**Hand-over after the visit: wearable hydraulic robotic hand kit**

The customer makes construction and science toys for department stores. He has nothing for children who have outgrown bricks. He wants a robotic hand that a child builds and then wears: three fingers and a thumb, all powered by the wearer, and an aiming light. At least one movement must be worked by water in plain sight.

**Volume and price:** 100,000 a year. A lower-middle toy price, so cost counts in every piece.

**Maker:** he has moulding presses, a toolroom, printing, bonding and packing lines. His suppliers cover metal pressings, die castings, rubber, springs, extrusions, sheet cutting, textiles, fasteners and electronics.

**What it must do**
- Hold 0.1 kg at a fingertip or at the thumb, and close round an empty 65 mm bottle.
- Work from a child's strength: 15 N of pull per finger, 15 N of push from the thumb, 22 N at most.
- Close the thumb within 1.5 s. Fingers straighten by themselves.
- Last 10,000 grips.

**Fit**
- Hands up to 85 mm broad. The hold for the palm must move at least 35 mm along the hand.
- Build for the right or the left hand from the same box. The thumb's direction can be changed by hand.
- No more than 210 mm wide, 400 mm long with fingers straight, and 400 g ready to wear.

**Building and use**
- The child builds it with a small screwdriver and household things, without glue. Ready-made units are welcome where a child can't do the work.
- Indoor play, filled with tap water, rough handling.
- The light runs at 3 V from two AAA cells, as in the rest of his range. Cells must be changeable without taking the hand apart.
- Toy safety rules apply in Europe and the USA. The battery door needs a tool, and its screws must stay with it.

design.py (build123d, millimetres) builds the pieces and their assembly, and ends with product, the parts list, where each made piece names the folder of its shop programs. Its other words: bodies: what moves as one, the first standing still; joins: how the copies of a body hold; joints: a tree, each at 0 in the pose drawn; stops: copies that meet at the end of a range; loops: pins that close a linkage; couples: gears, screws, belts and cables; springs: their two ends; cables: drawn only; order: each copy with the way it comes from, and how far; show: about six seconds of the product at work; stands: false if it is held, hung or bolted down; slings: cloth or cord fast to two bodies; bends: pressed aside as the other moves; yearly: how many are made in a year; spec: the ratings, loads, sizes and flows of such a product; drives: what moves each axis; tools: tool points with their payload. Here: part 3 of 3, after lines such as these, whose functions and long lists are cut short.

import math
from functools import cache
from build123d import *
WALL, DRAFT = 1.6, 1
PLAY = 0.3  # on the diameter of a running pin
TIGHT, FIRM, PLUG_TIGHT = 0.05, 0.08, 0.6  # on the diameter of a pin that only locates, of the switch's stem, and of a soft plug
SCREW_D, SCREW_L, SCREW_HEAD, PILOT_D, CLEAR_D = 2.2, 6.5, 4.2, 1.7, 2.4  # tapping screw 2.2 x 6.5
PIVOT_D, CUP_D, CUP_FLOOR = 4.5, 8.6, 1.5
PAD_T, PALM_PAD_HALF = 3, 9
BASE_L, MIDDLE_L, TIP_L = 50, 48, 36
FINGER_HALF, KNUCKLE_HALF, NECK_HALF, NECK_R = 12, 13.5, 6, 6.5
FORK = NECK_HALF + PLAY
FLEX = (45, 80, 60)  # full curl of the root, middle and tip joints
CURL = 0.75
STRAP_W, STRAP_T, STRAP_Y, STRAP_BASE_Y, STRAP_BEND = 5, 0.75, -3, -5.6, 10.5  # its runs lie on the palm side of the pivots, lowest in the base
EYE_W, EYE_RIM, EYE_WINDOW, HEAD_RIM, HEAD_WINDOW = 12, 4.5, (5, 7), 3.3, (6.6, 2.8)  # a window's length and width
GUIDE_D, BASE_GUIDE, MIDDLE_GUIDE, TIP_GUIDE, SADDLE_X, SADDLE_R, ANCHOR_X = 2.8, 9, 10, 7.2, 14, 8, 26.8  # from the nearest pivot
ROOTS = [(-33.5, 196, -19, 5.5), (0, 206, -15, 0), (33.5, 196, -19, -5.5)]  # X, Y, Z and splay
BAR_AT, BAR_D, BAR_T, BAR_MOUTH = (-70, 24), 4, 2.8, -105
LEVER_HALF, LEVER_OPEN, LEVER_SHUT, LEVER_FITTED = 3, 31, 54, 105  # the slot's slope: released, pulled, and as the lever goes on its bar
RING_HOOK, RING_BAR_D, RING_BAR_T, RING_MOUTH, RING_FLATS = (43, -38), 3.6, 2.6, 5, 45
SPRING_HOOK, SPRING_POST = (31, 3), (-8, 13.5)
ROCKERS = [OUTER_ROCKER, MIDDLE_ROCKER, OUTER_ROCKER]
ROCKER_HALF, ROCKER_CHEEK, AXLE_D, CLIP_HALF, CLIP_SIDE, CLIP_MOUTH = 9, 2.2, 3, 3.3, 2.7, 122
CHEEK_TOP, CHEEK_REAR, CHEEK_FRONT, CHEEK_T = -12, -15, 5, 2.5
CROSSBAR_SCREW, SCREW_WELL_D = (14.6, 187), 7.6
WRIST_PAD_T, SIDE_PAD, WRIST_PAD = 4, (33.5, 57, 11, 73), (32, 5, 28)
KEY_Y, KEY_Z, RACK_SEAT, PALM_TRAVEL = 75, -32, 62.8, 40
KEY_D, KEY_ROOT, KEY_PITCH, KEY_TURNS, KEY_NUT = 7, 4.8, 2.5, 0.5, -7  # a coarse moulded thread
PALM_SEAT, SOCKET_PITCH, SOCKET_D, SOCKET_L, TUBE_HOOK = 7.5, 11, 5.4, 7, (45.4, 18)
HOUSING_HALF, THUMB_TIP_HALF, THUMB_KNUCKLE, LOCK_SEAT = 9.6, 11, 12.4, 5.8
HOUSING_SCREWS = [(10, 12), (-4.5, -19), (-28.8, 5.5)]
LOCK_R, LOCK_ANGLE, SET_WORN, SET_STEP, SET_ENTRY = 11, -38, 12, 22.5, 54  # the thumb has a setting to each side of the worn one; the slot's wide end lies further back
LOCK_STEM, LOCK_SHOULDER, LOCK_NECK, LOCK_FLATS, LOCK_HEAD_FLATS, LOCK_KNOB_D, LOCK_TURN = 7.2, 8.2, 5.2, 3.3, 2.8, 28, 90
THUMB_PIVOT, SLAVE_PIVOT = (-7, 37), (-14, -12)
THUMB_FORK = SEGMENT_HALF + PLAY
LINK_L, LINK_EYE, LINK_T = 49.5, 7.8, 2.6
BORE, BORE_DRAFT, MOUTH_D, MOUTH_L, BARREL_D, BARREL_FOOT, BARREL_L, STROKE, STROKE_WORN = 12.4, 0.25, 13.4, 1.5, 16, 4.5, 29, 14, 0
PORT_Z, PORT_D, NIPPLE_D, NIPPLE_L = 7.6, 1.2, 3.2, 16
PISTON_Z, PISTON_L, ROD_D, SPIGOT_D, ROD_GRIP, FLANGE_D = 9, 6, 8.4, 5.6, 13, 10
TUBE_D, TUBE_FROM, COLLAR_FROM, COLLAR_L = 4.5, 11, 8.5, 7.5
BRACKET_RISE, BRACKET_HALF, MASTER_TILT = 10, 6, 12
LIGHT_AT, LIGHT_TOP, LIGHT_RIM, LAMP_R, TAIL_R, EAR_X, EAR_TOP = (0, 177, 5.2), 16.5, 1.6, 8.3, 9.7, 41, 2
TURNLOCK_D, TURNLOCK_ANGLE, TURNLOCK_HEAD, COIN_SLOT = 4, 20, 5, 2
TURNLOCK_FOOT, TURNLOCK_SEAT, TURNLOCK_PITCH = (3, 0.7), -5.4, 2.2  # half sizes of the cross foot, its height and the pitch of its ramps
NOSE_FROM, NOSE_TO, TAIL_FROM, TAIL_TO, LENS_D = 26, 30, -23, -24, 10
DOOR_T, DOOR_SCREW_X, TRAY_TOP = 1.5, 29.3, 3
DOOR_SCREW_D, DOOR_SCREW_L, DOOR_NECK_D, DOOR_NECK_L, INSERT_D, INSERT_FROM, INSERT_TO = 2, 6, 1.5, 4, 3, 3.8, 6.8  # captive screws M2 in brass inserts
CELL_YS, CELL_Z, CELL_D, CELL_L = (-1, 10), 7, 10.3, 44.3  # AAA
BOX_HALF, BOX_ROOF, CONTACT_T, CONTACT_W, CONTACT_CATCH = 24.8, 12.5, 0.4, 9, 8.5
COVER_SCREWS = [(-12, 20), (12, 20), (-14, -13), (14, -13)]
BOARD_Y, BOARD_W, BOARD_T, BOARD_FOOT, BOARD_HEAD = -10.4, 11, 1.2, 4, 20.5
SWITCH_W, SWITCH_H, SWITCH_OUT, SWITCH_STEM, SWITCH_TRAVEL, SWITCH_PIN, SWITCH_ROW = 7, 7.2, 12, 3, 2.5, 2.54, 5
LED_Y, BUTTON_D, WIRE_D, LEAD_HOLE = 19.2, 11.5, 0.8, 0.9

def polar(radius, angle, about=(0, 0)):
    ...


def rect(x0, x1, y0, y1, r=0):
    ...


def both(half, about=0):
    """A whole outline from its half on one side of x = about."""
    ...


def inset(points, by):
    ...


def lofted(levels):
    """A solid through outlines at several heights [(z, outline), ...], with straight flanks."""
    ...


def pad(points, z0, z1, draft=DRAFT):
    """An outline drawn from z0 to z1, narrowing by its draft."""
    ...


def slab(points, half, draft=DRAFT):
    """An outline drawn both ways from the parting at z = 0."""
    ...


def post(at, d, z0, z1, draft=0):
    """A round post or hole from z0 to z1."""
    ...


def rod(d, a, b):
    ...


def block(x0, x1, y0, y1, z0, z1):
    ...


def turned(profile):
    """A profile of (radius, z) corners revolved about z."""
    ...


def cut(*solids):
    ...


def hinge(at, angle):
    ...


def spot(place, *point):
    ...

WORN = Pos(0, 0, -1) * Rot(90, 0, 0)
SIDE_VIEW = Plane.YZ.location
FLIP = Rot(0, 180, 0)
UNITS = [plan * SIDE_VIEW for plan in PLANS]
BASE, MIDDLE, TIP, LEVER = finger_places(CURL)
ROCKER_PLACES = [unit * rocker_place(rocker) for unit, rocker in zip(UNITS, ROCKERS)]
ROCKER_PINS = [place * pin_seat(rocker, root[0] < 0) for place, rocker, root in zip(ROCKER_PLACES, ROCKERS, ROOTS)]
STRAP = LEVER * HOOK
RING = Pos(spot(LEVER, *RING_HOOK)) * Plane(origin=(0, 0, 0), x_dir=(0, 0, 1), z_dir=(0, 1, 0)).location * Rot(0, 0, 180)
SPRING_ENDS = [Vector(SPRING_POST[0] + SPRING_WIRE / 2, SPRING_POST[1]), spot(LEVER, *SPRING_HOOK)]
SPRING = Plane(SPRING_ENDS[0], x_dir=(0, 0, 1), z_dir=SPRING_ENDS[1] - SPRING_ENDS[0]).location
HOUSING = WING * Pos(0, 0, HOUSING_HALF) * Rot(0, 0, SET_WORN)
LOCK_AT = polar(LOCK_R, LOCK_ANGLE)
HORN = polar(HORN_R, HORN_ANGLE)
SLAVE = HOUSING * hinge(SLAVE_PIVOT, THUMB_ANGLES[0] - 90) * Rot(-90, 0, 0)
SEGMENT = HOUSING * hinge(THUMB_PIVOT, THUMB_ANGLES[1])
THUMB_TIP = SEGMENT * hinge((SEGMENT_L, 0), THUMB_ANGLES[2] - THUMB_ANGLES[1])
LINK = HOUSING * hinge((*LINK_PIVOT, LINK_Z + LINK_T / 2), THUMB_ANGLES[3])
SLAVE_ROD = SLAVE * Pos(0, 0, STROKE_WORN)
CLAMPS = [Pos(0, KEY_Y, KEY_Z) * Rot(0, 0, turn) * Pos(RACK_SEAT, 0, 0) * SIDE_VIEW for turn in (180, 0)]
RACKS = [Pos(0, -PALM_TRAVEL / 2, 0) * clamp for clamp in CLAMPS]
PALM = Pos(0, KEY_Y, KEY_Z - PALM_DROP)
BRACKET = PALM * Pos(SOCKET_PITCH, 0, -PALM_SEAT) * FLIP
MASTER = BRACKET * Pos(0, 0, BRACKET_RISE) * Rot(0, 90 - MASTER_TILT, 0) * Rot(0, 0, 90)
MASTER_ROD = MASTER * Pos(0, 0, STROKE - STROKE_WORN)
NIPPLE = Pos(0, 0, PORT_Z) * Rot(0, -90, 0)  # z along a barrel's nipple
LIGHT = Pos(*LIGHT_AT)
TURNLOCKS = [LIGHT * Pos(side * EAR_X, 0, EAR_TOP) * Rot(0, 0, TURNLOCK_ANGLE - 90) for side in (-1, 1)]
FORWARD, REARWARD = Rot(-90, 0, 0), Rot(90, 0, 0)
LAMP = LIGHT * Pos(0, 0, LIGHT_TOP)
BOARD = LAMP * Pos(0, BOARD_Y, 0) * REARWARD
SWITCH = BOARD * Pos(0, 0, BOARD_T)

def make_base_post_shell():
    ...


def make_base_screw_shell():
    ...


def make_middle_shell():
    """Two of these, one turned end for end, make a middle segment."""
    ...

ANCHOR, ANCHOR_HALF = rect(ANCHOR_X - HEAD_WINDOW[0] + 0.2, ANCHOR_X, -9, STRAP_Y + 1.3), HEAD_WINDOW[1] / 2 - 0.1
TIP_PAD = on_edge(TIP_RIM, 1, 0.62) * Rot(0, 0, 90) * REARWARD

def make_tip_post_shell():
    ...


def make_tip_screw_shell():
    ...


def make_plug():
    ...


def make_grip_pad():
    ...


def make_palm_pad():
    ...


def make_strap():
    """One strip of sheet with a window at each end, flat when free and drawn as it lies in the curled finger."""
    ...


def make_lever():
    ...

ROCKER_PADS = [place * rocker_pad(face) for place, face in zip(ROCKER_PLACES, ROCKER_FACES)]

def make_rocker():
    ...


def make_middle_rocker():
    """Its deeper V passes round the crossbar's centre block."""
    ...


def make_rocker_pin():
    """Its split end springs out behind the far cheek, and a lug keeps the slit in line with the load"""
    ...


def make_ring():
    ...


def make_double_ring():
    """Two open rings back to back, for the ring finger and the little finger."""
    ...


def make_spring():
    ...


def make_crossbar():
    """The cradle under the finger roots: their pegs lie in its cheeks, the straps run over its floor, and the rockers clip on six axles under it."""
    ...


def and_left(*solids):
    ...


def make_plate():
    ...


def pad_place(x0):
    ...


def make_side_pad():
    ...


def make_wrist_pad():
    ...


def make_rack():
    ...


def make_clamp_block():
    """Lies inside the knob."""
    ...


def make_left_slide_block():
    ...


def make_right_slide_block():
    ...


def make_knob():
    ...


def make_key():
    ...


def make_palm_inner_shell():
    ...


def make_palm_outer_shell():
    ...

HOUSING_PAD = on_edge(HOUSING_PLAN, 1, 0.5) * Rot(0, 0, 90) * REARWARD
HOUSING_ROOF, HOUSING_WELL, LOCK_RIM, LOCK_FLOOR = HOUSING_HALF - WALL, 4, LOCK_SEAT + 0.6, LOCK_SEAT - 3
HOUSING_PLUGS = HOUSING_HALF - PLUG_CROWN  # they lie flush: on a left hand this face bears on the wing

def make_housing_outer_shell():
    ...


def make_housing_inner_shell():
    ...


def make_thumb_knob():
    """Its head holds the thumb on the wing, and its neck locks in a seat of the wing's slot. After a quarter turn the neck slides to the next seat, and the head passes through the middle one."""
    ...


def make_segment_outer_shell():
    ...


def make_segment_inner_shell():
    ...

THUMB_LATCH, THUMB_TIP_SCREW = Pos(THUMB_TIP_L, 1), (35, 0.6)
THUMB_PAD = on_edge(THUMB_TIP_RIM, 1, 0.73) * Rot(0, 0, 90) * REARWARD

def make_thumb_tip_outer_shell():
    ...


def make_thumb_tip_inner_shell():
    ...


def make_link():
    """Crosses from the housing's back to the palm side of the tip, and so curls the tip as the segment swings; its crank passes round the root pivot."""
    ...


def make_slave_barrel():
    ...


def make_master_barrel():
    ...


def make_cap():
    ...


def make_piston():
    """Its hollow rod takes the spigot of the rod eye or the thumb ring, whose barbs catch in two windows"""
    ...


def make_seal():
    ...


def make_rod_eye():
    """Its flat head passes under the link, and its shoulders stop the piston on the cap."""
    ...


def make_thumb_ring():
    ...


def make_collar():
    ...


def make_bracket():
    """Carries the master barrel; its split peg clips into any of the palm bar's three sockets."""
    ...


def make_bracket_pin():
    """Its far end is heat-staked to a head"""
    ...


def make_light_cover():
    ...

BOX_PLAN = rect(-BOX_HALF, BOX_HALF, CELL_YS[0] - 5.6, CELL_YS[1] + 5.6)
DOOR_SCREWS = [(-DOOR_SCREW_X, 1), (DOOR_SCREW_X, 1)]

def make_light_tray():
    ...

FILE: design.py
def tab_notches():
    """The barbs of the contacts spring into them, and the wires reach the tabs through them."""
    return and_left(*(pad(rect(BOX_HALF - 1.3, BOX_HALF + 2, y - 1.2, y + 1.2), CONTACT_CATCH, BOX_ROOF + 2, -DRAFT) for y in CELL_YS))


def board_groove():
    """Takes the widest and thickest board; the button presses it on the groove's front."""
    groove = rect(-BOARD_W / 2 - 0.2, BOARD_W / 2 + 0.2, BOARD_Y - BOARD_T - 0.25, BOARD_Y)
    return lofted([(BOARD_FOOT, groove), (10.7, inset(groove, -0.06)), (11.5, inset(groove, -0.45))])


def led_seat():
    return rod(3, (0, LED_Y, LIGHT_TOP), (0, LED_Y + 3, LIGHT_TOP)) + block(-1.4, 1.4, LED_Y, LED_Y + 3, LIGHT_TOP, LIGHT_TOP + 3)


def make_light_door():
    with BuildPart() as door:
        add(pad(both([(26, -8.5, 1.5), (DOOR_SCREW_X + 3.5, -2.5, 2), (DOOR_SCREW_X + 3.5, 5, 2), (26, 17.3, 1.5)]), 0, DOOR_T))
        for y, way in ((BOX_PLAN[0][1], 1), (BOX_PLAN[2][1], -1)):  # ribs that locate it in the box
            add(pad(rect(-20, 20, y + way * 0.15, y + way * 1.35), DOOR_T, DOOR_T + 1.5, 5))
        for at in DOOR_SCREWS:
            cut(post(at, DOOR_SCREW_D, 0, DOOR_T))  # tapped M2: a screw runs through, and then hangs by its neck
    return door.part


def make_lens():
    r = (LENS_D - 0.05) / 2
    with BuildPart() as lens:
        add(turned([(0, 0), (r - 0.3, 0), (r, 0.3), (r, 1.6), (r - 1, 1.6), (r - 2.8, 3.2, 4), (0, 3.2)]))
        cut(block(-LENS_D, 0.4 - r, -r, r, 0, 2))  # flat for the gate
    return lens.part


def make_button():
    with BuildPart() as button:
        add(post((0, 0), BUTTON_D, 0, 5.5, DRAFT))
        add(pad(rect(-3.8, 3.8, -2.2, 2.2, 1), 5, 12, 2))
        cut(post((0, 0), BUTTON_D - 2.6, 0, 4, DRAFT) - pad(rect(-2.6, 2.6, -2.6, 2.6, 1.2), 4, 0))
        cut(block(*[s * (SWITCH_STEM - FIRM) / 2 for s in (-1, 1)] * 2, 0, 2), post((0, 0), 2, 0, 10, DRAFT))
        cut(block(-BUTTON_D, 0.3 - BUTTON_D / 2, -3, 3, 0, 6))  # flat for the gate
    return button.part


def make_turn_lock():
    """Holds an ear of the light: a coin turns its cross foot up the ramps under the plate's boss, and they lock it."""
    r, (reach, half), seat = (TURNLOCK_D - PLAY) / 2, TURNLOCK_FOOT, TURNLOCK_SEAT - LIGHT_AT[2] - EAR_TOP
    with BuildPart() as lock:
        add(turned([(0, TURNLOCK_HEAD), (3.4, TURNLOCK_HEAD, 0.8), (3.5, 0), (r, 0), (r, seat - 1.6), (r - 0.4, seat - 2), (0, seat - 2)]))
        add(SIDE_VIEW * slab(both([(reach, seat), (reach, seat - 1), (r - 0.5, seat - 1.9)]), half, 0))
        cut(REARWARD * slab(rect(-COIN_SLOT / 2, COIN_SLOT / 2, TURNLOCK_HEAD - 2, TURNLOCK_HEAD + 1), 4, 0))
    return lock.part


BOARD_PLAN = rect(-BOARD_W / 2, BOARD_W / 2, BOARD_FOOT - LIGHT_TOP, BOARD_HEAD - LIGHT_TOP, 1)
SWITCH_PINS = [(i * SWITCH_PIN, j * SWITCH_ROW / 2) for j in (1, -1) for i in (-1, 0, 1)]
SUPPLY_PADS, LED_PADS = [(-2.6, -10.6), (2.6, -9.2)], [(-2.6, -5.8), (2.6, -5.8)]


def make_board():
    with BuildPart() as board:
        add(pad(BOARD_PLAN, 0, BOARD_T, 0))
        cut(*[post(at, LEAD_HOLE, 0, BOARD_T) for at in SWITCH_PINS + SUPPLY_PADS + LED_PADS])
    return board.part


# ---------------------------------------------------------------- Bought parts
def make_screw():
    with BuildPart() as screw:
        add(turned([(0, -SCREW_L), (0.2, -SCREW_L), (SCREW_D / 2, 1.8 - SCREW_L), (SCREW_D / 2, 0), (SCREW_HEAD / 2, 0), (SCREW_HEAD / 2, 1.1), (1.4, 1.8), (0, 1.8)]))
        cut(block(-1.1, 1.1, -0.25, 0.25, 0.9, 2), block(-0.25, 0.25, -1.1, 1.1, 0.9, 2))
    return screw.part


def make_door_screw():
    r, neck = DOOR_SCREW_D / 2, DOOR_NECK_D / 2
    with BuildPart() as screw:
        add(turned([(0, -DOOR_SCREW_L), (neck, -DOOR_SCREW_L), (r, 0.25 - DOOR_SCREW_L), (r, -DOOR_NECK_L), (neck, -DOOR_NECK_L), (neck, 0), (2, 0), (2, 0.7), (1.2, 1.6), (0, 1.6)]))
        cut(block(-1.1, 1.1, -0.25, 0.25, 0.7, 2), block(-0.25, 0.25, -1.1, 1.1, 0.7, 2))
    return screw.part


def make_insert():
    with BuildPart() as insert:
        add(turned(rect(DOOR_SCREW_D / 2, INSERT_D / 2, INSERT_FROM - INSERT_TO, 0)))
    return insert.part


def make_cell():
    with BuildPart() as cell:
        add(turned([(0, 0), (CELL_D / 2, 0, 0.4), (CELL_D / 2, CELL_L - 1.2, 0.4), (1.85, CELL_L - 1.2), (1.85, CELL_L), (0, CELL_L)]))
    return cell.part


CONTACT_X = BOX_HALF - 0.2
PIP = 0.8
COIL = 2 * (CONTACT_X - CONTACT_T) - CELL_L - PIP


def contact(kinds, tab):
    """A battery contact plate, with a pip for plus or a conical spring for minus and a lanced barb at each cell; z points at the cells."""
    with BuildPart() as plate:
        last = (len(kinds) - 1) * (CELL_YS[1] - CELL_YS[0])
        add(pad(rect(-CONTACT_W / 2, last + CONTACT_W / 2, DOOR_T - CELL_Z, 3.5, 0.8), 0, CONTACT_T, 0))
        if tab:
            add(block(-1, 1, 3, BOX_ROOF - CELL_Z + 0.5, 0, CONTACT_T))
        for x, kind in zip((0, last), kinds):
            catch = CONTACT_CATCH - CELL_Z
            add(Pos(x, 0) * SIDE_VIEW * slab([(catch, 0.1), (catch, -0.7), (catch + 0.3, -0.7), (3.4, 0.1)], 1, 0))
            top = CONTACT_T + (PIP if kind == "+" else COIL)
            add(Pos(x, 0) * turned([(0, CONTACT_T), (2.2, CONTACT_T), (1.6, top), (0, top)] if kind == "+" else [(2.8, CONTACT_T), (3.3, CONTACT_T), (2, top), (1.5, top)]))
    return plate.part


def make_plus_contact():
    return contact("+", True)


def make_minus_contact():
    return contact("-", True)


def make_bridge_contact():
    return contact("-+", False)


def make_led():
    with BuildPart() as led:
        add(turned([(0, 0), (1.9, 0), (1.9, 1), (1.5, 1), (1.5, 5.2, 1.45), (0, 5.2)]))
        add(and_left(block(1, 1.5, -0.25, 0.25, -4, 0)))
    return led.part

def make_switch_body():
    with BuildPart() as body:
        add(pad(rect(-SWITCH_W / 2, SWITCH_W / 2, -SWITCH_W / 2, SWITCH_W / 2), 0, SWITCH_H, 0))
        for half, z0, z1 in ((SWITCH_STEM / 2 + 0.1, SWITCH_H - 1.5, SWITCH_H), (SWITCH_STEM / 2 + 0.6, SWITCH_H - 1.75 - SWITCH_TRAVEL, SWITCH_H - 0.75)):
            cut(block(-half, half, -half, half, z0, z1))
        add([block(x - 0.3, x + 0.3, y - 0.15, y + 0.15, -3.5, 1) for x, y in SWITCH_PINS])
    return body.part


def make_switch_stem():
    with BuildPart() as stem:
        for half, top in ((SWITCH_STEM / 2 + 0.5, SWITCH_H - 0.75), (SWITCH_STEM / 2, SWITCH_OUT)):
            add(block(-half, half, -half, half, SWITCH_H - 1.75, top))
    return stem.part


# ---------------------------------------------------------------- Assembly
def stand(piece, *places):
    return [WORN * place * piece for place in places]


def each(place):
    return [unit * place for unit in UNITS]


KNUCKLES = [*each(MIDDLE), *each(TIP)]
THUMB_WELLS = [(THUMB_TIP, (0, 0), THUMB_FORK, THUMB_KNUCKLE), (HOUSING, THUMB_PIVOT, THUMB_FORK, THUMB_KNUCKLE), *((HOUSING, at, HOUSING_WELL, HOUSING_PLUGS) for at in HOUSING_SCREWS),
               (THUMB_TIP, THUMB_TIP_SCREW, HOUSING_WELL, THUMB_TIP_HALF)]
CELL_FOOT = CONTACT_X - CONTACT_T - COIL
PLUS_END = LIGHT * Pos(CONTACT_X, 0, CELL_Z) * Plane(origin=(0, 0, 0), x_dir=(0, -1, 0), z_dir=(-1, 0, 0)).location
FAR_END = LIGHT * Pos(-CONTACT_X, CELL_YS[0], CELL_Z) * SIDE_VIEW
LED = LAMP * Pos(0, LED_Y, 0) * FORWARD

if __name__ == "__main__":
    screw, plug, grip_pad, middle_shell, piston = make_screw(), make_plug(), make_grip_pad(), make_middle_shell(), make_piston()
    assembly = Compound(children=[
        WORN * make_plate(),  # Back plate-1
        *stand(make_side_pad(), pad_place(SIDE_PAD[0]), pad_place(-SIDE_PAD[1])),  # Side pad
        *stand(make_wrist_pad(), pad_place(-WRIST_PAD[0])),  # Wrist pad
        WORN * make_crossbar(),  # Crossbar-1
        *stand(screw, *[Pos(side * CROSSBAR_SCREW[0], CROSSBAR_SCREW[1], CHEEK_TOP + CUP_FLOOR) for side in (-1, 1)]),  # Crossbar screw
        *stand(make_base_post_shell(), *each(BASE)),  # Finger base post shell
        *stand(make_base_screw_shell(), *each(BASE)),  # Finger base screw shell
        *stand(middle_shell, *each(MIDDLE), *each(MIDDLE * Pos(MIDDLE_L, 0) * FLIP)),  # Finger middle shell
        *stand(make_tip_post_shell(), *each(TIP)),  # Fingertip post shell
        *stand(make_tip_screw_shell(), *each(TIP)),  # Fingertip screw shell
        *stand(screw, *[place * FLIP * Pos(0, 0, FORK + CUP_FLOOR) for place in KNUCKLES]),  # Finger screw
        *stand(plug, *[place * FLIP * Pos(0, 0, KNUCKLE_HALF - 0.7) for place in KNUCKLES]),  # Plug
        *stand(plug, *[place * Pos(*at, face) for place, at, _, face in THUMB_WELLS]),  # Plug
        *stand(grip_pad, *each(TIP * TIP_PAD), THUMB_TIP * THUMB_PAD, HOUSING * HOUSING_PAD),  # Grip pad
        *stand(make_palm_pad(), *ROCKER_PADS),  # Palm pad
        *stand(make_strap(), *each(STRAP)),  # Strap
        *stand(make_lever(), *each(LEVER)),  # Lever
        *stand(make_rocker(), *ROCKER_PLACES[::2]),  # Rocker
        *stand(make_middle_rocker(), ROCKER_PLACES[1]),  # Middle rocker
        *stand(make_rocker_pin(), *ROCKER_PINS),  # Rocker pin
        *stand(make_spring(), *each(SPRING)),  # Spring
        *stand(make_ring(), *each(RING)[:2]),  # Ring
        *stand(make_double_ring(), each(RING)[2]),  # Double ring
        *stand(make_housing_inner_shell(), HOUSING),  # Thumb housing inner shell
        *stand(make_housing_outer_shell(), HOUSING),  # Thumb housing outer shell
        *stand(make_thumb_knob(), HOUSING * hinge(LOCK_AT, LOCK_ANGLE)),  # Thumb knob
        *stand(make_segment_inner_shell(), SEGMENT),  # Thumb segment inner shell
        *stand(make_segment_outer_shell(), SEGMENT),  # Thumb segment outer shell
        *stand(make_thumb_tip_inner_shell(), THUMB_TIP),  # Thumb tip inner shell
        *stand(make_thumb_tip_outer_shell(), THUMB_TIP),  # Thumb tip outer shell
        *stand(make_link(), LINK),  # Thumb link
        *stand(screw, *[place * Pos(*at, fork + CUP_FLOOR) for place, at, fork, _ in THUMB_WELLS]),  # Thumb screw
        *stand(make_slave_barrel(), SLAVE),  # Slave barrel
        *stand(make_master_barrel(), MASTER),  # Master barrel
        *stand(make_cap(), SLAVE, MASTER),  # Cylinder cap
        *stand(piston, SLAVE_ROD, MASTER_ROD * Rot(0, 0, 90)),  # Piston
        *stand(make_seal(), *[place * Pos(0, 0, PISTON_Z + PISTON_L / 2) for place in (SLAVE_ROD, MASTER_ROD)]),  # Piston seal
        *stand(make_rod_eye(), SLAVE_ROD),  # Rod eye
        *stand(make_thumb_ring(), MASTER_ROD),  # Thumb ring
        *stand(make_collar(), *[place * NIPPLE * Pos(0, 0, COLLAR_FROM) for place in (SLAVE, MASTER)]),  # Tube collar
        *stand(make_bracket(), BRACKET),  # Cylinder bracket
        *stand(make_bracket_pin(), BRACKET * Pos(0, -BRACKET_HALF, BRACKET_RISE) * REARWARD),  # Bracket pin
        *stand(make_palm_inner_shell(), PALM),  # Palm bar inner shell
        *stand(make_palm_outer_shell(), PALM),  # Palm bar outer shell
        *stand(make_rack(), *RACKS),  # Rack frame
        *stand(make_left_slide_block(), CLAMPS[0]),  # Slide block left
        *stand(make_right_slide_block(), CLAMPS[1]),  # Slide block right
        *stand(make_clamp_block(), *CLAMPS),  # Clamp block
        *stand(make_knob(), *CLAMPS),  # Side knob
        *stand(make_key(), *CLAMPS),  # Key
        *stand(make_light_cover(), LIGHT),  # Light cover
        *stand(make_light_tray(), LIGHT),  # Light tray
        *stand(make_light_door(), LIGHT),  # Battery door
        *stand(screw, *[LIGHT * Pos(*at, DOOR_T) * FLIP for at in COVER_SCREWS]),  # Cover screw
        *stand(make_door_screw(), *[LIGHT * Pos(*at, 0) * FLIP for at in DOOR_SCREWS]),  # Door screw
        *stand(make_insert(), *[LIGHT * Pos(*at, INSERT_TO) for at in DOOR_SCREWS]),  # Door insert
        *stand(make_turn_lock(), *TURNLOCKS),  # Turn lock
        *stand(make_cell(), *[LIGHT * Pos(-way * CELL_FOOT, y, CELL_Z) * Rot(0, way * 90, 0) for y, way in zip(CELL_YS, (1, -1))]),  # Cell
        *stand(make_plus_contact(), PLUS_END * Pos(-CELL_YS[0], 0)),  # Plus contact
        *stand(make_minus_contact(), PLUS_END * Pos(-CELL_YS[1], 0)),  # Minus contact
        *stand(make_bridge_contact(), FAR_END),  # Bridge contact
        *stand(make_board(), BOARD),  # Light board
        *stand(make_switch_body(), SWITCH),  # Switch body
        *stand(make_switch_stem(), SWITCH),  # Switch stem
        *stand(make_button(), SWITCH * Pos(0, 0, SWITCH_OUT - 2)),  # Button
        *stand(make_led(), LED),  # LED
        *stand(make_lens(), LAMP * Pos(0, NOSE_FROM, 0) * FORWARD),  # Lens
    ])


# ---------------------------------------------------------------- Product
WHITE, BLUE, BLACK, YELLOW, CLEAR_BLUE = "#ecebf5 plastic", "#3f97e6 plastic", "#1c1c1e plastic", "#d9e840 plastic", "clear #0048e0 plastic"
FOAM, TUBE, RED = "#232323 rubber", "#c2e81e plastic", "red plastic"


def made(name, finish, material="ABS", **more):
    return {name: {"folder": name.lower().replace(" ", "_"), "material": material, "finish": finish, **more}}


SWITCH_NAME = "PCB latching push switch 7 x 7, self-locking"
PIECES = {
    **made("Back plate", CLEAR_BLUE),  # plate, racks and barrels are of a transparent grade of ABS
    **made("Side pad", FOAM, "foam"), **made("Wrist pad", FOAM, "foam"), **made("Grip pad", FOAM, "foam"), **made("Palm pad", FOAM, "foam"),
    **made("Crossbar", BLACK), **made("Plug", BLACK, "TPE"),
    **made("Finger base post shell", WHITE), **made("Finger base screw shell", WHITE), **made("Finger middle shell", BLUE),
    **made("Fingertip post shell", WHITE), **made("Fingertip screw shell", WHITE),
    **made("Strap", BLACK, "PP", flexible=True),
    **made("Lever", BLACK, "PA6"), **made("Rocker", BLACK), **made("Middle rocker", BLACK), **made("Rocker pin", BLACK, "PA6"),
    **made("Spring", "blackened steel", "spring steel"), **made("Ring", WHITE, "PA6"), **made("Double ring", WHITE, "PA6"),
    **made("Thumb housing inner shell", WHITE), **made("Thumb housing outer shell", WHITE), **made("Thumb knob", BLACK, "PA6"),
    **made("Thumb segment inner shell", WHITE), **made("Thumb segment outer shell", WHITE),
    **made("Thumb tip inner shell", BLUE), **made("Thumb tip outer shell", BLUE), **made("Thumb link", BLACK, "PA6"),
    **made("Slave barrel", "clear #c4dc50 plastic"), **made("Master barrel", "clear #c4dc50 plastic"), **made("Cylinder cap", YELLOW), **made("Piston", BLUE),
    **made("Rod eye", WHITE), **made("Thumb ring", WHITE), **made("Tube collar", YELLOW), **made("Cylinder bracket", WHITE), **made("Bracket pin", WHITE, set=True),
    **made("Palm bar inner shell", BLUE), **made("Palm bar outer shell", BLUE), **made("Rack frame", CLEAR_BLUE),
    **made("Slide block left", BLUE), **made("Slide block right", BLUE), **made("Clamp block", BLUE), **made("Side knob", BLACK), **made("Key", YELLOW, "PA6"),
    **made("Light cover", BLACK), **made("Light tray", BLACK), **made("Battery door", BLACK), **made("Button", YELLOW), **made("Lens", "clear", "acrylic"),
    **made("Turn lock", BLACK, "PA6"), **made("Light board", "green plastic", "FR4"),
    **{name: {"bought": "TAPPING 2.2x6.5"} for name in ("Crossbar screw", "Finger screw", "Thumb screw", "Cover screw")},
    "Door screw": {"bought": "captive pan head screw M2 x 6, relieved shank", "material": "steel", "finish": "zinc steel", "grams": 0.2,
                   "threads": [{"male": True, "d": DOOR_SCREW_D, "pitch": 0.4, "from": [0, 0, -DOOR_NECK_L], "to": [0, 0, -DOOR_SCREW_L]}]},
    "Door insert": {"bought": "INSERT M2x3"},
    "Piston seal": {"bought": "ORING 9x2", "material": "rubber EPDM", "finish": "orange rubber"},  # 50 Shore A, greased
    "Cell": {"bought": "CELL AAA"},
    "Plus contact": {"bought": "AAA snap-in battery contact plate with solder tab", "material": "nickel-plated steel", "finish": "chrome", "grams": 0.3},
    "Minus contact": {"bought": "AAA snap-in battery spring contact with solder tab", "material": "nickel-plated steel", "finish": "chrome", "grams": 0.4, "flexible": True},
    "Bridge contact": {"bought": "AAA snap-in dual battery spring contact", "material": "nickel-plated steel", "finish": "chrome", "grams": 0.7, "flexible": True},
    "LED": {"bought": "LED 3", "finish": "clear"},
    "Switch body": {"bought": SWITCH_NAME, "material": "pa66", "finish": "black plastic", "grams": 0.62},
    "Switch stem": {"bought": SWITCH_NAME, "material": "pom", "finish": "white plastic", "grams": 0.08},
}
STRAP_LINE = [("lever", STRAP, EYE_WINDOW[0], 0), ("base", BASE, SADDLE_X, STRAP_BASE_Y), ("base", BASE, BASE_L - BASE_GUIDE, STRAP_BASE_Y), ("middle", MIDDLE, MIDDLE_GUIDE, STRAP_Y),
              ("middle", MIDDLE, MIDDLE_L - MIDDLE_GUIDE, STRAP_Y), ("tip", TIP, TIP_GUIDE, STRAP_Y), ("tip", TIP, ANCHOR[0][0], STRAP_Y)]
FINGERS = ("index", "middle", "outer")
SIDES = ("left", "right")


def at(place, *point):
    return list(spot(WORN * place, *point or (0, 0, 0)))


def way(place, *direction):
    return list(spot(WORN * place, *direction) - spot(WORN * place, 0, 0, 0))


def copies(name, *numbers):
    return [f"{name}-{n}" for n in numbers]


def joint(name, kind, on, moves, place, axis, span=None, **more):
    return {"name": name, "type": kind, "on": on, "moves": moves, "at": at(place), "axis": way(place, *axis), **({"range": span} if span else {}), **more}


def put(names, place=Location(), direction=None, travel=30, **more):
    return {"put": [names] if isinstance(names, str) else names, **({"from": way(place, *direction), "travel": travel} if direction else {}), **more}


def cable(d, finish, stations):
    return {"d": d, "finish": finish, "through": [[body, at(place, *point), way(place, *Vector(direction).normalized())] for body, place, point, direction in stations]}


def curl_range(full):
    return [-full * CURL, full * (1 - CURL)]


UP, DOWN = (0, 0, 1), (0, 0, -1)
LEVER_SWING = LEVER_SHUT - LEVER_OPEN
bodies, joints, joins, loops, couples, stops, springs, slings, bends, cables, lever_steps, finger_steps, drive_steps, ring_steps = {"frame": ["Back plate-1"]}, *([] for _ in range(13))

for n, (name, unit) in enumerate(zip(FINGERS, UNITS), 1):
    ring = "Double ring-1" if name == "outer" else f"Ring-{n}"
    rocker, rocker_at = ("Rocker-1", "Middle rocker-1", "Rocker-2")[n - 1], ROCKER_PLACES[n - 1]
    base, middle, tip = [f"Finger base post shell-{n}", f"Finger base screw shell-{n}"], copies("Finger middle shell", n, n + 3), [f"Fingertip post shell-{n}", f"Fingertip screw shell-{n}"]
    bodies |= {f"{name} lever": [f"Lever-{n}"], f"{name} ring": [ring], f"{name} rocker": [rocker, f"Rocker pin-{n}", f"Palm pad-{n}"],
               f"{name} base": [*base, f"Finger screw-{n}", f"Plug-{n}"], f"{name} middle": middle, f"{name} tip": [*tip, f"Finger screw-{n + 3}", f"Plug-{n + 3}", f"Grip pad-{n}", f"Strap-{n}"]}
    joints += [joint(f"{name} lever", "hinge", "frame", f"{name} lever", unit * LEVER, DOWN, curl_range(LEVER_SWING), holds_by="hand"),
               joint(f"{name} ring", "hinge", f"{name} lever", f"{name} ring", unit * RING, (1, 0, 0), slack=True),
               joint(f"{name} rocker", "hinge", "frame", f"{name} rocker", rocker_at, UP),
               joint(f"{name} root", "hinge", "frame", f"{name} base", unit * BASE, DOWN, curl_range(FLEX[0])),
               joint(f"{name} knuckle", "hinge", f"{name} base", f"{name} middle", unit * MIDDLE, DOWN, curl_range(FLEX[1])),
               joint(f"{name} tip", "hinge", f"{name} middle", f"{name} tip", unit * TIP, DOWN, curl_range(FLEX[2]))]
    loops.append({"between": [f"{name} lever", f"{name} rocker"], "type": "slot", "at": at(rocker_at, *polar(*ROCKERS[n - 1][1:])), "axis": way(unit, *UP), "along": way(unit * LEVER, 1, 0, 0)})
    # One strap curls all three joints, which share its pull as friction and the thing held allow
    couples += [{"follows": f"{name} {part}", "drive": f"{name} lever", "ratio": flex / LEVER_SWING, "cable": True} for part, flex in zip(("root", "knuckle", "tip"), FLEX)]
    stops += [{"joint": f"{name} lever", "at": end, "between": pair} for end, pair in zip(curl_range(LEVER_SWING), ([f"Lever-{n}", "Back plate-1"], [middle[0], base[0]]))]
    springs.append({"copy": f"Spring-{n}", "from": ["frame", at(unit, *SPRING_ENDS[0])], "to": [f"{name} lever", at(unit * LEVER, *SPRING_HOOK)]})
    slings.append([f"Strap-{n}", f"{name} lever", f"{name} tip"])
    bends += [[f"Strap-{n}", shell] for shell in (*base, *middle)]
    cables.append(cable(STRAP_T, BLACK, [(f"{name} {part}", unit * place, (x, y, 0), (1, 0, 0)) for part, place, x, y in STRAP_LINE]))
    joins += [[*base, "press"], [*middle, "press"], [*tip, "snap"], [f"Plug-{n}", base[1], "press"], [f"Plug-{n + 3}", tip[1], "press"], [f"Grip pad-{n}", tip[0], "glue"],
              [f"Palm pad-{n}", rocker, "glue"], [f"Rocker pin-{n}", rocker, "snap"],
              [f"Strap-{n}", f"Lever-{n}", "snap"], [ring, f"Lever-{n}", "snap"], [f"Lever-{n}", "Back plate-1", "snap"], [rocker, "Crossbar-1", "snap"]]
    finger_steps += [{"group": name, "steps": [put(base[0]), put(middle[0], unit, DOWN), put(tip[0], unit, UP), put(f"Strap-{n}", unit, DOWN), put(middle[1], unit, DOWN), put([base[1], tip[1]], unit, DOWN),
                                               put(copies("Finger screw", n, n + 3), unit, DOWN), put(copies("Plug", n, n + 3), unit, DOWN), put(f"Grip pad-{n}", unit * TIP * TIP_PAD, UP, 10)]},
                     put(f"@{name}", Location(), DOWN, 60)]
    lever_steps += [put(f"Lever-{n}", unit, (*polar(1, BAR_MOUTH - LEVER_FITTED + 180), 0), 7, turn={"at": at(unit * LEVER), "axis": way(unit, *DOWN), "angle": LEVER_FITTED + LEVER.orientation.Z}),
                    put(f"Spring-{n}", unit, UP, 8)]
    pin_way = [(0, 0, 46.5), (-3, -3, 0), (0, -60, 0)] if name == "middle" else [(0, 0, math.copysign(2 * ROCKER_HALF + 2.5, ROOTS[n - 1][0])), (0, -60, 0)]  # the middle one comes in over the outer strap
    drive_steps += [put(rocker, rocker_at, (*polar(1, CLIP_MOUTH + 180), 0), 40), put(f"Rocker pin-{n}", path=[way(unit, *move) for move in pin_way]), put(f"Palm pad-{n}", ROCKER_PADS[n - 1], UP, 10)]
    ring_steps.append(put(ring, unit * LEVER, (*polar(1, RING_MOUTH), 0), 8, turn={"at": at(unit * RING), "axis": way(unit, *UP), "angle": 180 + RING_MOUTH - RING_FLATS + LEVER.orientation.Z}))

HOUSING_SHELLS, SEGMENT_SHELLS, THUMB_TIP_SHELLS = ([f"Thumb {part} {half} shell-1" for half in ("inner", "outer")] for part in ("housing", "segment", "tip"))
PALM_SHELLS = ["Palm bar inner shell-1", "Palm bar outer shell-1"]
bodies |= {"thumb housing": [*HOUSING_SHELLS, *copies("Thumb screw", 2, 3, 4, 5), *copies("Plug", 8, 9, 10, 11), "Grip pad-5"], "thumb knob": ["Thumb knob-1"],
           "thumb segment": SEGMENT_SHELLS, "thumb tip": [*THUMB_TIP_SHELLS, *copies("Thumb screw", 1, 6), *copies("Plug", 7, 12), "Grip pad-4"], "thumb link": ["Thumb link-1"],
           "slave barrel": ["Slave barrel-1", "Cylinder cap-1", "Tube collar-1"], "slave piston": ["Piston-1", "Piston seal-1", "Rod eye-1"],
           "palm bar": [*PALM_SHELLS, *(f"Slide block {side}-1" for side in SIDES), "Cylinder bracket-1", "Bracket pin-1"],
           "master barrel": ["Master barrel-1", "Cylinder cap-2", "Tube collar-2"], "master piston": ["Piston-2", "Piston seal-2", "Thumb ring-1"], "button": ["Button-1", "Switch stem-1"]}
LOOSE = {f"{side} knob": 360 * KEY_TURNS for side in SIDES}
LIFT, clamp_steps = KEY_TURNS * KEY_PITCH, []
for n, (side, clamp) in enumerate(zip(SIDES, CLAMPS), 1):
    bodies |= {f"{side} knob": [f"Key-{n}", f"Side knob-{n}"], f"{side} clamp": [f"Clamp block-{n}"]}
    joints += [joint(f"{side} knob", "screw", "palm bar", f"{side} knob", clamp, UP, [0, 1080], pitch=KEY_PITCH, comes_out=True),
               joint(f"{side} clamp", "slide", "palm bar", f"{side} clamp", clamp, UP, [0, LIFT], after={f"{side} knob": 360 * KEY_TURNS}, holds_by=[f"Side knob-{n}", f"Clamp block-{n}"])]
    joins += [[f"Rack frame-{n}", "Back plate-1", "press"], [f"Slide block {side}-1", PALM_SHELLS[0], "press"], [f"Key-{n}", f"Side knob-{n}", "press"]]
    bodies[f"{side} turn lock"] = [f"Turn lock-{n}"]
    joints.append(joint(f"{side} turn lock", "screw", "frame", f"{side} turn lock", TURNLOCKS[n - 1], UP, [0, 90 - TURNLOCK_ANGLE], pitch=TURNLOCK_PITCH, comes_out=True))
    clamp_steps += [put(f"Clamp block-{n}", clamp, UP), {"group": f"{side} knob", "steps": [put(f"Side knob-{n}"), put(f"Key-{n}", clamp, UP, 40)]}, put(f"@{side} knob", clamp, UP, lead=KEY_PITCH, at=at(clamp))]
joints = [joint("palm bar", "slide", "frame", "palm bar", PALM, (0, -1, 0), [0, PALM_TRAVEL], after={**LOOSE, **{f"{side} clamp": LIFT for side in SIDES}}, holds_by=["Clamp block-2", "Rack frame-2"]), *joints,
          joint("thumb setting", "hinge", "frame", "thumb housing", HOUSING, UP, [-SET_STEP, SET_STEP], after={"thumb knob": LOCK_TURN}, holds_by=["Thumb knob-1", "Back plate-1"]),
          joint("thumb knob", "hinge", "thumb housing", "thumb knob", HOUSING * Pos(*LOCK_AT), UP, holds_by=["Thumb knob-1", HOUSING_SHELLS[1]]),
          joint("master tilt", "hinge", "palm bar", "master barrel", MASTER, (1, 0, 0), [-159, 9.5], holds_by="hand"),
          joint("master piston", "slide", "master barrel", "master piston", MASTER_ROD * Pos(0, 0, PISTON_Z), DOWN, [-STROKE_WORN, STROKE - STROKE_WORN], holds_by="hand"),
          joint("slave swing", "hinge", "thumb housing", "slave barrel", SLAVE, (0, 1, 0)),
          joint("slave piston", "slide", "slave barrel", "slave piston", SLAVE_ROD * Pos(0, 0, PISTON_Z), UP, [-STROKE_WORN, STROKE - STROKE_WORN]),
          joint("thumb root", "hinge", "thumb housing", "thumb segment", SEGMENT, DOWN),
          joint("thumb tip", "hinge", "thumb segment", "thumb tip", THUMB_TIP, DOWN),
          joint("thumb link", "hinge", "thumb housing", "thumb link", LINK, DOWN),
          joint("light button", "slide", "frame", "button", SWITCH * Pos(0, 0, SWITCH_OUT), DOWN, [0, SWITCH_TRAVEL])]
loops += [{"between": ["slave piston", "thumb segment"], "at": at(SEGMENT, *HORN), "axis": way(HOUSING, *UP)}, {"between": ["thumb link", "thumb tip"], "at": at(LINK, LINK_L, 0), "axis": way(HOUSING, *UP)}]
couples.append({"follows": "slave piston", "drive": "master piston", "ratio": 1, "cable": True})
joins += [*([pad_copy, "Back plate-1", "glue"] for pad_copy in ("Side pad-1", "Side pad-2", "Wrist pad-1")),
          [*HOUSING_SHELLS, "snap"], [*THUMB_TIP_SHELLS, "snap"], *([plug_copy, THUMB_TIP_SHELLS[1], "press"] for plug_copy in copies("Plug", 7, 12)),
          *([plug_copy, HOUSING_SHELLS[1], "press"] for plug_copy in copies("Plug", 8, 9, 10, 11)),
          [*SEGMENT_SHELLS, "press"],  # located by dowels and kept shut by the forks of housing and tip
          [*PALM_SHELLS, "weld"],  # ultrasonically along the rim, whose energy director is not drawn
          ["Grip pad-4", THUMB_TIP_SHELLS[0], "glue"], ["Grip pad-5", HOUSING_SHELLS[0], "glue"],
          ["Cylinder cap-1", "Slave barrel-1", "snap"], ["Cylinder cap-2", "Master barrel-1", "snap"], ["Rod eye-1", "Piston-1", "snap"], ["Thumb ring-1", "Piston-2", "snap"],
          ["Tube collar-1", "Slave barrel-1", "press"], ["Tube collar-2", "Master barrel-1", "press"],  # a collar holds by squeezing the tube over the nipple's barb
          ["Cylinder bracket-1", PALM_SHELLS[1], "snap"], ["Bracket pin-1", "Cylinder bracket-1", "stake"],
          ["Lens-1", "Light cover-1", "glue"], ["LED-1", "Light tray-1", "glue"], ["Switch body-1", "Light board-1", "solder"], ["Light board-1", "Light tray-1", "glue"], ["Button-1", "Switch stem-1", "press"],
          *([f"{kind} contact-1", "Light tray-1", "snap"] for kind in ("Plus", "Minus", "Bridge")), *([insert, "Light tray-1", "press"] for insert in copies("Door insert", 1, 2))]


def cylinder_steps(n, barrel_copy, rod_end, place):
    return [{"group": f"piston {n}", "steps": [put(f"Piston-{n}"), put(f"Piston seal-{n}", place, DOWN)]}, put(barrel_copy), put(f"@piston {n}", place, UP), put(f"Cylinder cap-{n}", place, UP), put(rod_end, place, UP)]


# Tube and wires go in with the pieces at their ends, and the cylinders are filled under water before the last collar goes on; only pieces are listed
order = [put("Back plate-1"), put(["Side pad-1", "Side pad-2", "Wrist pad-1"], Location(), DOWN, 60), *lever_steps, *finger_steps,
         put("Crossbar-1", Location(), DOWN, 30), put(copies("Crossbar screw", 1, 2), Location(), UP), *drive_steps,
         {"group": "slave", "steps": [*cylinder_steps(1, "Slave barrel-1", "Rod eye-1", SLAVE), put("Tube collar-1", SLAVE * NIPPLE, UP)]},
         {"group": "thumb", "steps": [put([HOUSING_SHELLS[0], THUMB_TIP_SHELLS[0]]), put(SEGMENT_SHELLS[0], HOUSING, UP), put("@slave", HOUSING, UP), put("Thumb link-1", HOUSING, UP), put(SEGMENT_SHELLS[1], HOUSING, UP),
                                      put([HOUSING_SHELLS[1], THUMB_TIP_SHELLS[1]], HOUSING, UP), put(copies("Thumb screw", *range(1, 7)), HOUSING, UP), put(copies("Plug", *range(7, 13)), HOUSING, UP),
                                      put("Grip pad-4", THUMB_TIP * THUMB_PAD, UP, 8), put("Grip pad-5", HOUSING * HOUSING_PAD, UP, 8)]},
         put("@thumb", HOUSING, UP), put("Thumb knob-1", HOUSING, UP, turn={"at": at(HOUSING, *LOCK_AT), "axis": way(HOUSING, *UP), "angle": LOCK_TURN}),
         *(put(f"Rack frame-{n}", clamp, UP) for n, clamp in enumerate(CLAMPS, 1)),
         {"group": "palm bar", "steps": [put(PALM_SHELLS[0]), put(PALM_SHELLS[1], Location(), DOWN), *(put(f"Slide block {side}-1", clamp, UP) for side, clamp in zip(SIDES, CLAMPS))]}, put("@palm bar", Location(), DOWN, 40),
         *clamp_steps,
         {"group": "master", "steps": [*cylinder_steps(2, "Master barrel-1", "Thumb ring-1", MASTER), put("Cylinder bracket-1", BRACKET, DOWN), put("Bracket pin-1", BRACKET, (0, -1, 0)), put("Tube collar-2", MASTER * NIPPLE, UP)]},
         put("@master", BRACKET, UP), *ring_steps,
         {"group": "switch", "steps": [put("Light board-1"), put(["Switch body-1", "Switch stem-1"], SWITCH, UP)]},
         {"group": "light", "steps": [put("Light tray-1"), put(copies("Door insert", 1, 2), LIGHT, UP), put(["Plus contact-1", "Minus contact-1", "Bridge contact-1"], LIGHT, DOWN), put(["@switch", "LED-1"], LIGHT, UP), put("Light cover-1", LIGHT, UP, 40, aside={"Switch stem-1": way(SWITCH, 0, 0, -SWITCH_TRAVEL)}),
                                      put(copies("Cover screw", 1, 2, 3, 4), LIGHT, DOWN), put("Lens-1", LIGHT, (0, 1, 0)), put("Button-1", SWITCH, UP), put(copies("Cell", 1, 2), LIGHT, DOWN),
                                      put("Battery door-1", LIGHT, DOWN), put(copies("Door screw", 1, 2), LIGHT, DOWN)]},
         put("@light", LIGHT, UP), *(put(f"Turn lock-{n}", place, UP, turn={"at": at(place), "axis": way(place, *UP), "angle": 90 - TURNLOCK_ANGLE}) for n, place in enumerate(TURNLOCKS, 1))]


# Straps: 15 N on a ring give about 1 N at the finger's pad. A strap bears 3.5 N of push between its guides, and the lever's spring straightens the finger with 2 N.
# Water: the master cylinder feeds the slave through about 345 mm of PVC tube 4.5 x 3, clamped on each nipple by a collar; 15 N on the thumb ring give about 1 bar.
# Thumb: 14 mm of stroke swing the segment 58 degrees and curl the tip 49 more; 8 N at the rod give 1 N at the pad after 2.5 mm, and 2.5 N when shut.
HAND = Location()
TUBE_WAY = [("master barrel", MASTER * NIPPLE, (0, 0, TUBE_FROM), UP), ("master barrel", MASTER * NIPPLE, (0, 0, NIPPLE_L + 2), UP),
            ("palm bar", PALM, (24, -32, -18), (1, 0.45, 0.05)), ("palm bar", PALM, (38, -1, -14.5), (0.3, 1, 0.15)), ("palm bar", PALM, (*TUBE_HOOK, -1.4), (0.1, 0.45, 1)),
            ("frame", HAND, (48, 121, -17), (-0.15, 1, 0.4)), ("frame", HAND, (27.5, 152, -4.2), (-1, 0.45, 0.2)), ("frame", HAND, (0, 160, -2), (-1, 0, 0)),
            ("frame", HAND, (-27.5, 152, -4.2), (-1, -0.45, -0.2)), ("frame", HAND, (-53, 122, -17.5), (-1, -1, 0)), ("frame", HAND, (-73, 118.5, -16), (-1, 0.55, 0.15)),
            ("slave barrel", SLAVE * NIPPLE, (0, 0, NIPPLE_L + 6), DOWN), ("slave barrel", SLAVE * NIPPLE, (0, 0, TUBE_FROM), DOWN)]
WATER_WAY = [("master piston", MASTER_ROD, (0, 0, PISTON_Z + 4), DOWN), ("master barrel", MASTER * NIPPLE, (0, 0, 4), UP), *TUBE_WAY, ("slave barrel", SLAVE * NIPPLE, (0, 0, 4), DOWN), ("slave piston", SLAVE_ROD, (0, 0, PISTON_Z + 4), UP)]
cables += [cable(TUBE_D, TUBE, TUBE_WAY), cable(PORT_D / 2, "clear", WATER_WAY)]

# Light, one rail: 3 V from two AAA cells in series, 8 to 12 mA. Plus contact, red wire, latching switch and 82 ohms on the board, red wire, green LED,
# black wire, board, black wire, minus contact. No motor, sensor or stop button: the wearer's fingers are drive and feedback.
for (x, z), y, finish, aside in zip(SUPPLY_PADS[::-1], CELL_YS, (RED, BLACK), (0, 0.9)):
    z += LIGHT_TOP
    cables.append(cable(WIRE_D, finish, [("frame", LIGHT, (x, BOARD_Y - BOARD_T, z), (0, -1, 0)), ("frame", LIGHT, (6, BOARD_Y - 4.6, z), (1, 0, 0)), ("frame", LIGHT, (14, -9.2, z), (1, 0, 0)), ("frame", LIGHT, (24, -9.2, z + 0.4), (1, 0.1, 0.1)),
                                         ("frame", LIGHT, (27.6 + aside, y - 4, 9.2 - aside), (0, 1, 0.3)), ("frame", LIGHT, (CONTACT_X, y, BOX_ROOF - 1), (-1, 0.2, 0.3))]))
for (x, z), side, finish in zip(LED_PADS, (-1, 1), (BLACK, RED)):
    cables.append(cable(WIRE_D, finish, [("frame", LAMP, (x, BOARD_Y, z), (0, 1, 0.3)), ("frame", LAMP, (side * 1.25, -3, -1.2), (0, 1, 0.3)), ("frame", LAMP, (side * 1.25, LED_Y - 4, 0), (0, 1, 0))]))

def grip(curls, stroke):
    """Each finger at a share of its full curl, and the water pushed by so many millimetres."""
    return {**{f"{name} lever": (curl - CURL) * LEVER_SWING for name, curl in zip(FINGERS, curls)}, "master piston": stroke - STROKE_WORN, "slave piston": stroke - STROKE_WORN}


product = {
    "name": "Wearable hydraulic robotic hand kit (toy)",
    "yearly": 100000,
    "pieces": PIECES, "bodies": bodies, "joins": joins, "joints": joints, "stops": stops, "loops": loops, "couples": couples, "springs": springs, "slings": slings, "bends": bends, "order": order,
    "drives": [{"joint": "slave piston", "by": ["Slave barrel-1", "Piston-1"], "rated": 8, "peak": 15, "speed": 15}],  # no motor or controller: the wearer's thumb pushes 15 N, at most 22, less the drag of two seals
    "tools": [{"on": "Grip pad-2", "at": at(UNITS[1] * TIP * TIP_PAD, 0, 0, PAD_T), "payload_kg": 0.1}, {"on": "Grip pad-4", "at": at(THUMB_TIP * THUMB_PAD, 0, 0, PAD_T), "payload_kg": 0.1}],
    "cables": cables,
    "show": [{"move": grip((0, 0, 0), 0), "seconds": 1.2}, {"move": {"light button": SWITCH_TRAVEL}, "light": True, "seconds": 0.4}, {"move": {"light button": 0, **grip((0.8, 0, 0), 0)}, "seconds": 0.7},
             {"move": grip((0, 0.8, 0), 0), "seconds": 0.7}, {"move": grip((0, 0, 0.8), STROKE), "seconds": 0.8}, {"move": grip((0, 0, 0), 0), "seconds": 0.8}, {"move": grip((0.85, 0.85, 0.85), 5), "seconds": 1.2}],
    "stands": False,
    "spec": {"grams": 340,
             "size": [180, None, None], "volts": 3,  # across the keys; length and depth change with the curl
             "work": [{"drive": "index lever", "by": "finger", "out": "index tip", "travel": FLEX[2]}, {"drive": "master piston", "by": "finger", "out": "slave piston", "travel": STROKE, "newtons": 8}],
             "loads": [{"on": "Ring-1", "newtons": 15, "way": way(UNITS[0], -1, 0, 0)}, {"joint": "index lever", "newtons": 15}, {"joint": "master piston", "newtons": 15}, {"in": "Master barrel-1", "bar": 2}, {"in": "Slave barrel-1", "bar": 2}],
             "flows": [{"of": "water", "bar": 2, "bore": 1, "in": at(place * NIPPLE, 0, 0, NIPPLE_L - 1), "out": at(place, 0, 0, PORT_Z)} for place in (MASTER, SLAVE)]},
}
